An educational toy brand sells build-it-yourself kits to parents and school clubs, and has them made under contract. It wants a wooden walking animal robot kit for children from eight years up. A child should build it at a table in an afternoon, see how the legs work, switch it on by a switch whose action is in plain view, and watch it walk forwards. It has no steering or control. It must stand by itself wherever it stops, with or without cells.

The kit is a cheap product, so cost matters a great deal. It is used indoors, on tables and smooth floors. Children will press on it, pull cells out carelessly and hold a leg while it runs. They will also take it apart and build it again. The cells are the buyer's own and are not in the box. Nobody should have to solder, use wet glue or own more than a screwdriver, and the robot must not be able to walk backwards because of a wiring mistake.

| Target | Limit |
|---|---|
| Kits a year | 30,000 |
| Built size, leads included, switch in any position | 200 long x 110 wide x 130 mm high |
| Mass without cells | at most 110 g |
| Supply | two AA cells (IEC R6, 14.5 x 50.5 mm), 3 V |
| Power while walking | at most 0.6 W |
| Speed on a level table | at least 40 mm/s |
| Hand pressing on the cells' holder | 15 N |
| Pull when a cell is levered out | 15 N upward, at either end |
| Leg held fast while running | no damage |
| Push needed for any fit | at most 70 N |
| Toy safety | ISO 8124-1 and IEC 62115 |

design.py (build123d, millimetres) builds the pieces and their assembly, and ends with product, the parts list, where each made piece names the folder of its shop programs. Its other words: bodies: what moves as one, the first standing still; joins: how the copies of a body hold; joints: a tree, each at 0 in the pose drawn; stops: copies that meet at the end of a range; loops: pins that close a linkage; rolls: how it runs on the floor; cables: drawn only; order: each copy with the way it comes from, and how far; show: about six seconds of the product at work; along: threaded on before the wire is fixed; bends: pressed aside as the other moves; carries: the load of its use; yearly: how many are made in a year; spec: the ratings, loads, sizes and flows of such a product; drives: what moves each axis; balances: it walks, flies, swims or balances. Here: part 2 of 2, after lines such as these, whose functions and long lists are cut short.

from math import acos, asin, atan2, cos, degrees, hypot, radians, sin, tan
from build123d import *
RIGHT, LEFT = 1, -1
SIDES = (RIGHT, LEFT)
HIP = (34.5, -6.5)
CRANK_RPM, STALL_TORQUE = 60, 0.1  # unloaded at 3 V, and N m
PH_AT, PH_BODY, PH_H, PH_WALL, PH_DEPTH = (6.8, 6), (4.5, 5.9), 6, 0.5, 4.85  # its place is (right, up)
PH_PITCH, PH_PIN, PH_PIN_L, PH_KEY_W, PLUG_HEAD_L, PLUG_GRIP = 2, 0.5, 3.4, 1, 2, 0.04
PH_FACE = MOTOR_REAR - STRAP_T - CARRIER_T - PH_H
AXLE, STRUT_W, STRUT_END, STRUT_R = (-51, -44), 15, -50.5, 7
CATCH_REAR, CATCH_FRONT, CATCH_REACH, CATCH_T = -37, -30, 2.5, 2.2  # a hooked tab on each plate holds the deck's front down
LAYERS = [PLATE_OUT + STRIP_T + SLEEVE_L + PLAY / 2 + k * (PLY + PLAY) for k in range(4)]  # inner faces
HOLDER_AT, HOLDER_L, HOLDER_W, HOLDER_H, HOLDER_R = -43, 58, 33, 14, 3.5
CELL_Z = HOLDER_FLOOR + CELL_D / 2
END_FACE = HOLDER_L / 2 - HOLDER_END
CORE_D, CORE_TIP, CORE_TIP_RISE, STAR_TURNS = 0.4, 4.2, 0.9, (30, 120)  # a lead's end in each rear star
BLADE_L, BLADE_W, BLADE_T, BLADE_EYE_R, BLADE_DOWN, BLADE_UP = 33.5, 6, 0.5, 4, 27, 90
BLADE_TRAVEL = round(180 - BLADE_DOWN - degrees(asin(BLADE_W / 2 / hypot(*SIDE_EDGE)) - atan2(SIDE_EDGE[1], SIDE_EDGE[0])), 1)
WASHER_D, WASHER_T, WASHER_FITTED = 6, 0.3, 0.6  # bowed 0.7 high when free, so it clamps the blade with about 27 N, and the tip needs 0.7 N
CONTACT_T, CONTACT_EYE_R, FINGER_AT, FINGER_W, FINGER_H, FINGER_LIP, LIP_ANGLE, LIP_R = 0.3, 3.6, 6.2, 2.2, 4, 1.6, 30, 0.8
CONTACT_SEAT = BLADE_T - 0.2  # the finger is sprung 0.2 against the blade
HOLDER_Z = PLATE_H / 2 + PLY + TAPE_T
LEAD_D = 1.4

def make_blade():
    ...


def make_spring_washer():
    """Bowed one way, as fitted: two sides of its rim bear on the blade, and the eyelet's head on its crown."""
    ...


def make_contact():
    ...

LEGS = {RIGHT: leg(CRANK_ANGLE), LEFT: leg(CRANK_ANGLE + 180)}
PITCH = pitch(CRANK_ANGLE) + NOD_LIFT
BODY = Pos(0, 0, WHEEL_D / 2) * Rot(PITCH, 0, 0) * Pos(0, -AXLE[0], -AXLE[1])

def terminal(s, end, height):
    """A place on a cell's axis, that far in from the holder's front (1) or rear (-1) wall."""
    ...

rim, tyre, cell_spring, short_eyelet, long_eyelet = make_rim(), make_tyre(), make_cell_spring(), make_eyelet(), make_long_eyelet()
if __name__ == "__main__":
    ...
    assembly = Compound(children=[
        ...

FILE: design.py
        terminal(RIGHT, 1, 0) * Rot(0, 0, 180 - BLADE_DOWN) * make_blade(),  # Blade-1
        terminal(LEFT, 1, CONTACT_SEAT) * make_contact(),  # Contact-1
        terminal(LEFT, 1, CONTACT_SEAT + CONTACT_T) * Rot(0, 0, 180) * cell_spring,  # Cell spring-1
        terminal(RIGHT, -1, 0) * cell_spring,  # Cell spring-2
        terminal(RIGHT, 1, BLADE_T) * make_spring_washer(),  # Spring washer-1
        *[terminal(s, -1, BLADE_T) * Rot(0, 0, turn) * short_eyelet for s, turn in zip(SIDES, STAR_TURNS)],  # Eyelet
        *[terminal(s, 1, BLADE_T + WASHER_FITTED) * long_eyelet for s in SIDES],  # Long eyelet
    ])


# ---------------------------------------------------------------- the product

def spot(x, y, z):
    """A place on the body, in the product's frame."""
    return list((BODY * Pos(x, y, z)).position)


def toward(x, y, z):
    return list(Vector(x, y, z).normalized().rotate(Axis.X, PITCH))


def made(folder, material, finish, **more):
    return {"folder": folder, "material": material, "finish": finish, **more}


def bought(unit, material, finish, **more):
    return {"bought": unit, "material": material, "finish": finish, **more}


def hinge(name, on, moves, at, **more):
    return {"name": name, "type": "hinge", "on": on, "moves": moves, "at": at, "axis": [1, 0, 0], **more}


def put(way, travel, *copies):
    return {"put": list(copies), "from": toward(*way), "travel": travel}


def slid(travel, copy):
    """A piece that is lowered into the frame and then pushed forward."""
    return {"put": [copy], "path": [[travel * v for v in toward(*FROM_REAR)], [15 * v for v in toward(*FROM_ABOVE)]]}


def group(name, first, *steps):
    return {"group": name, "steps": [{"put": first}, *steps]}


def lead(finish, points):
    """A lead through those places on the body."""
    ways = [(Vector(points[min(k + 1, len(points) - 1)]) - Vector(p)).normalized() + (Vector(p) - Vector(points[max(k - 1, 0)])).normalized()
            if 0 < k < len(points) - 1 else Vector(points[min(k + 1, len(points) - 1)]) - Vector(points[max(k - 1, 0)]) for k, p in enumerate(points)]
    return {"d": LEAD_D, "finish": finish, "through": [["frame", spot(*p), toward(*w)] for p, w in zip(points, ways)]}


FROM_RIGHT, FROM_LEFT, FROM_FRONT, FROM_REAR, FROM_ABOVE, FROM_BELOW = (1, 0, 0), (-1, 0, 0), (0, 1, 0), (0, -1, 0), (0, 0, 1), (0, 0, -1)
NAMED = ((RIGHT, "right", 1), (LEFT, "left", 2))
GEAR_MOTOR = "TT gear motor 1:120, 3 V 0.6 W, 60 rpm, double shaft 5.4 x 3.7, with JST PH socket"
CELL_HOLDER = "battery holder 2 x AA, 3 V, with knife switch 2 A and two 26 AWG leads"
MOTOR_PARTS = ["Gear case-1", "Gear cover-1", "Output shaft-1", "Motor can-1", "Motor cap-1", "Motor tag-1", "Motor tag-2", "Motor socket-1", "Strap-1"]
HOLDER_PARTS = ["Holder-1", "Blade-1", "Spring washer-1", "Contact-1", *(f"{part}-{n}" for part in ("Cell spring", "Eyelet", "Long eyelet") for n in (1, 2))]
STRIDE, STEPS = 26, 9
PLUG_END = PH_FACE - PLUG_HEAD_L
leg_bodies, leg_joints, leg_loops, leg_joins, side_groups, side_steps = {}, [], [], [], [], []
for s, name, n in NAMED:
    top, front, knee, ankle, inner, outer, hip, axle = (f"Collar-{n + 2 * k}" for k in range(8))
    pins = [f"Joint pin-{n}", f"Joint pin-{n + 2}", f"Knee pin-{n}", f"Joint pin-{n + 4}"]
    out, inward = (s, 0, 0), (-s, 0, 0)
    at = {key: spot(s * LAYERS[1], *LEGS[s][key]) for key in ("pin", "top", "knee", "front", "ankle")} | {"hip": spot(s * LAYERS[1], *HIP)}
    leg_bodies |= {
        f"{name} triangle": [f"Triangle-{n}", *pins[:2], top, front],
        f"{name} foot": [f"Foot plate-{n}", f"Foot pad-{n}", *pins[2:], knee, ankle],
        f"{name} upper rod": [f"Upper rod-{n}"],
        f"{name} lower rod": [f"Lower rod-{n}"],
        f"{name} rear bar": [f"Short bar-{n}"],
        f"{name} front bar": [f"Short bar-{n + 2}"],
    }
    leg_joints += [
        hinge(f"{name} hip", "frame", f"{name} triangle", at["hip"]),
        hinge(f"{name} thigh", "frame", f"{name} rear bar", at["hip"]),
        hinge(f"{name} upper crank pin", "crank", f"{name} upper rod", at["pin"]),
        hinge(f"{name} lower crank pin", "crank", f"{name} lower rod", at["pin"]),
        hinge(f"{name} knee", f"{name} rear bar", f"{name} foot", at["knee"]),
        hinge(f"{name} front pivot", f"{name} triangle", f"{name} front bar", at["front"]),
    ]
    leg_loops += [{"between": [f"{name} {a}", f"{name} {b}"], "at": at[key], "axis": [1, 0, 0]}
                  for a, b, key in (("upper rod", "triangle", "top"), ("lower rod", "foot", "knee"), ("front bar", "foot", "ankle"))]
    leg_joins += [[ring, pin, "press"] for ring, pin in zip((top, front, knee, ankle, inner, outer, hip, axle), (*pins, *[f"Crank pin-{n}"] * 2, "Hip rod-1", "Axle-1"))]
    # The tyre is stretched on its rim, and the pad is self-adhesive
    leg_joins += [[f"Crank disc-{n}", "Output shaft-1", "press"], [f"Crank pin-{n}", f"Crank disc-{n}", "press"],
                  [f"Rim-{n}", "Axle-1", "press"], [f"Tyre-{n}", f"Rim-{n}", "press"], [f"Foot pad-{n}", f"Foot plate-{n}", "glue"]]
    side_groups += [group(f"{name} side", [f"Side plate-{n}"], put(out, 10, f"Hip strip-{n}"), put(inward, 12, f"Strip screw-{2 * n - 1}", f"Strip screw-{2 * n}"))]
    side_steps += [
        put(out, 40, axle),
        group(f"{name} wheel", [f"Rim-{n}"], put(out, 15, f"Tyre-{n}")),
        put(out, 15, f"@{name} wheel"),
        group(f"{name} crank", [f"Crank disc-{n}"], put(inward, 30, f"Crank pin-{n}"), put(out, 20, inner)),
        put(out, 40, f"@{name} crank"),
        put(out, 35, f"Hip sleeve-{n}"),
        # The leg grows on the robot, so that each step threads one link. A slip of card under each collar leaves the play.
        group(f"{name} triangle", [f"Triangle-{n}"], put(inward, 15, *pins[:2])),
        put(out, 30, f"@{name} triangle"),
        put(out, 20, f"Upper rod-{n}"),
        put(out, 10, top),
        group(f"{name} shank", [f"Foot plate-{n}"], put(out, 10, f"Foot pad-{n}"), put(inward, 15, *pins[2:]), put(out, 15, f"Short bar-{n}")),
        put(out, 30, f"@{name} shank"),
        put(out, 20, hip),
        put(out, 15, f"Lower rod-{n}"),
        put(out, 10, knee, outer),
        put(out, 15, f"Short bar-{n + 2}"),
        put(out, 10, front, ankle),
    ]

product = {
    "name": "Plywood walking animal robot",
    "yearly": 30000,
    "pieces": {
        "Side plate": made("side_plate", "plywood", "plywood"),
        "Deck": made("deck", "plywood", "plywood"),
        "Tail spacer": made("tail_spacer", "plywood", "plywood"),
        "Cross plate": made("cross_plate", "plywood", "plywood"),
        "Triangle": made("triangle", "plywood", "plywood"),
        "Foot plate": made("foot_plate", "plywood", "plywood"),
        "Upper rod": made("upper_rod", "plywood", "plywood"),
        "Lower rod": made("lower_rod", "plywood", "plywood"),
        "Short bar": made("short_bar", "plywood", "plywood"),
        "Joint pin": made("joint_pin", "cold-heading steel C10C", "nickel"),
        "Knee pin": made("knee_pin", "cold-heading steel C10C", "nickel"),
        "Crank pin": made("crank_pin", "cold-heading steel C10C", "nickel"),
        "Axle": made("axle", "steel C45", "nickel"),
        "Hip rod": made("hip_rod", "steel C45", "nickel"),
        "Collar": made("collar", "HDPE", "#f5821f plastic"),
        "Hip sleeve": made("hip_sleeve", "ABS", "white plastic"),
        "Hip strip": made("hip_strip", "ABS", "white plastic"),
        "Post": made("post", "PA6", "white plastic"),
        "Foot pad": made("foot_pad", "rubber", "black rubber"),
        "Crank disc": made("crank_disc", "PP", "black plastic"),
        "Rim": made("rim", "PP", "#c8141e plastic"),
        "Tyre": made("tyre", "rubber NR", "black rubber"),
        "Tape": made("tape", "foam", "black foam"),
        # The gear motor comes complete, 29 g; the case's grams include its gears.
        "Gear case": bought(GEAR_MOTOR, "ABS", "#f7d917 plastic", grams=5),
        "Gear cover": bought(GEAR_MOTOR, "ABS", "#f7d917 plastic", grams=5),
        "Output shaft": bought(GEAR_MOTOR, "acetal (POM)", "white plastic", grams=1),
        "Motor can": bought(GEAR_MOTOR, "steel DC01", "zinc steel", grams=15),
        "Motor cap": bought(GEAR_MOTOR, "PA6", "black plastic", grams=1.5),
        "Motor tag": bought(GEAR_MOTOR, "brass C260", "brass"),
        "Motor socket": bought(GEAR_MOTOR, "PA6", "#e8e4d8 plastic", grams=0.8),
        "Strap": bought(GEAR_MOTOR, "TPE", "clear", flexible=True),
        # The holder comes riveted and wired, with the plug on its leads.
        "Holder": bought(CELL_HOLDER, "ABS", "black plastic"),
        "Blade": bought(CELL_HOLDER, "steel C45", "nickel"),
        "Spring washer": bought(CELL_HOLDER, "spring steel", "nickel", flexible=True),
        "Contact": bought(CELL_HOLDER, "phosphor bronze", "nickel", flexible=True),
        "Cell spring": bought(CELL_HOLDER, "spring steel", "nickel", flexible=True),
        "Eyelet": bought(CELL_HOLDER, "brass C260", "brass"),
        "Long eyelet": bought(CELL_HOLDER, "brass C260", "brass"),
        "Plug": bought("JST PHR-2 plug, 2 A, with crimped contacts", "PA6", "#e8e4d8 plastic", grams=0.2),
        "Bolt": {"bought": "ISO7045 M3x30"},
        "Nut": {"bought": "ISO4032 M3"},
        "Post screw": {"bought": "TAPPING 2.2x7.5", "finish": "blackened steel"},
        "Strip screw": {"bought": "TAPPING 2.2x8"},
    },
    "bodies": {
        "frame": ["Side plate-1", "Side plate-2"],
        "crank": ["Output shaft-1", "Crank disc-1", "Crank disc-2", "Crank pin-1", "Crank pin-2", "Collar-9", "Collar-10", "Collar-11", "Collar-12"],
        "wheels": ["Axle-1", "Rim-1", "Rim-2", "Tyre-1", "Tyre-2", "Collar-15", "Collar-16"],
        "blade": ["Blade-1"],
        **leg_bodies,
    },
    "joins": [
        *leg_joins,
        ["Plug-1", "Motor socket-1", "press"],
        ["Tape-1", "Deck-1", "glue"],  # double-sided foam tape
        ["Tape-1", "Holder-1", "glue"],
    ],
    "joints": [
        hinge("crank", "frame", "crank", spot(0, 0, 0)),
        hinge("wheels", "frame", "wheels", spot(0, *AXLE)),
        hinge("switch", "frame", "blade", list(terminal(RIGHT, 1, 0).position), axis=toward(*FROM_FRONT), range=[0, BLADE_TRAVEL], holds_by=["Spring washer-1", "Blade-1"]),
        *leg_joints,
    ],
    "loops": leg_loops,
    # Shut, the blade lies on the contact's seat; thrown right over, on the holder's side wall.
    "stops": [{"joint": "switch", "at": end, "between": ["Blade-1", "Holder-1"]} for end in (0, BLADE_TRAVEL)],
    "bends": [["Contact-1", "Blade-1"]],
    # At 3 V the motor runs free at 7200 rpm on 0.12 A and stalls on 0.6 A with 1.5 mN m: through 120:1 at 55 %, 60 rpm and 0.1 N m.
    # Rated at a quarter of stall; walking with cells asks 0.006 N m at its peak. Much above 60 rpm the lightly loaded feet skid.
    "drives": [{"joint": "crank", "by": ["Gear case-1", "Output shaft-1"], "rated": STALL_TORQUE / 4, "peak": STALL_TORQUE, "speed": 6 * CRANK_RPM}],
    "balances": True,  # it walks, but needs no balance: it always stands on both wheels and one foot
    "rolls": {"along": [0, 1, 0], "wheels": [["wheels", "Tyre-1"], ["wheels", "Tyre-2"]]},
    # One rail: 3 V from two AA cells in series, which the buyer puts in; 0.15 A walking, 0.6 A stalled; leads, plug and switch bear 2 A.
    # Left cell plus - Eyelet-2 - red lead - Plug - Motor socket - motor - Motor socket - Plug - black lead - Eyelet-1 - Cell spring-2 - right cell
    # - Long eyelet-1 - Blade - Contact - Cell spring-1 - left cell minus.
    # The knife switch is the motor's only driver and its stop. There is no controller, fuse, brake, encoder or sensor.
    "cables": [
        lead("red plastic", [(-6, -69.7, 23.6), (-2.9, -69.5, 21), (-2, -71, 17.8), (-2, -73.5, 13), (-2, -80, 9.3), (-2, -91.5, 8.5), (-1, -103, 4), (0, -107, -3),
                             (2, -101.5, -12), (4, -90.5, -10.5), (6, -81, -3), (7, -74, 2.8), (PH_AT[0], -66, PH_AT[1] - PH_PITCH / 2), (PH_AT[0], PLUG_END, PH_AT[1] - PH_PITCH / 2)]),
        lead("black plastic", [(6, -69.2, 23.6), (2.9, -69.5, 21), (2, -71, 18), (1.5, -73.5, 14), (0.5, -79, 11.5), (0, -91.5, 12), (0, -101.5, 6.5), (0, -104, -0.5),
                               (2, -98.5, -8), (4, -88.5, -6), (6, -77.5, 3.5), (7, -70, 7.3), (PH_AT[0], -65, PH_AT[1] + PH_PITCH / 2), (PH_AT[0], PLUG_END, PH_AT[1] + PH_PITCH / 2)]),
    ],
    "order": [
        *side_groups,
        group("tail", ["Tail spacer-1"], put(FROM_ABOVE, 10, "Post-1"), put(FROM_BELOW, 10, "Post screw-1")),
        group("brace", ["Cross plate-1"], put(FROM_FRONT, 10, "Post-2"), put(FROM_REAR, 10, "Post screw-3")),
        {"put": ["@left side"]},
        put(FROM_RIGHT, 25, *MOTOR_PARTS),
        put(FROM_RIGHT, 35, "@tail"),
        put(FROM_RIGHT, 25, "@right side"),
        put(FROM_LEFT, 35, "Bolt-1", "Bolt-2"),
        put(FROM_RIGHT, 70, "Axle-1", "Hip rod-1"),  # they line the plates up before the nuts are tightened
        put(FROM_RIGHT, 10, "Nut-1", "Nut-2"),
        put(FROM_REAR, 35, "@brace"),
        put(FROM_FRONT, 15, "Cross plate-2"),
        put(FROM_FRONT, 12, "Post screw-4"),
        *side_steps,
        # The socket lies open from above until the deck goes on; the holder waits beside it on its leads.
        slid(PH_DEPTH + 1, "Plug-1"),
        slid(CATCH_REACH, "Deck-1"),
        put(FROM_ABOVE, 12, "Post screw-2"),
        put(FROM_ABOVE, 10, "Tape-1"),
        put(FROM_ABOVE, 20, *HOLDER_PARTS),
    ],
    "show": [
        {"move": {"switch": BLADE_UP - BLADE_DOWN}, "seconds": 0.7},
        {"move": {"switch": 0}, "seconds": 0.7},
        {"move": {"crank": 180 * STEPS, "roll": STRIDE * STEPS}, "seconds": 30 * STEPS / CRANK_RPM, "steady": True},
    ],
    "carries": [{"on": ["Holder-1"], "newtons": 0.5}],  # two alkaline cells
    "spec": {
        "grams": 95, "volts": 3, "watts": 0.6,
        "loads": [
            {"joint": "crank", "newton_metres": STALL_TORQUE},  # a leg held fast stalls the motor
            {"on": "Holder-1", "newtons": 15, "way": [0, 0, -1]},  # a child's hand
            {"on": "Holder-1", "newtons": 15, "way": [0, 0, 1], "at": spot(0, HOLDER_AT + END_FACE, HOLDER_Z + CELL_Z)},  # pulling a cell out
        ],
    },
}
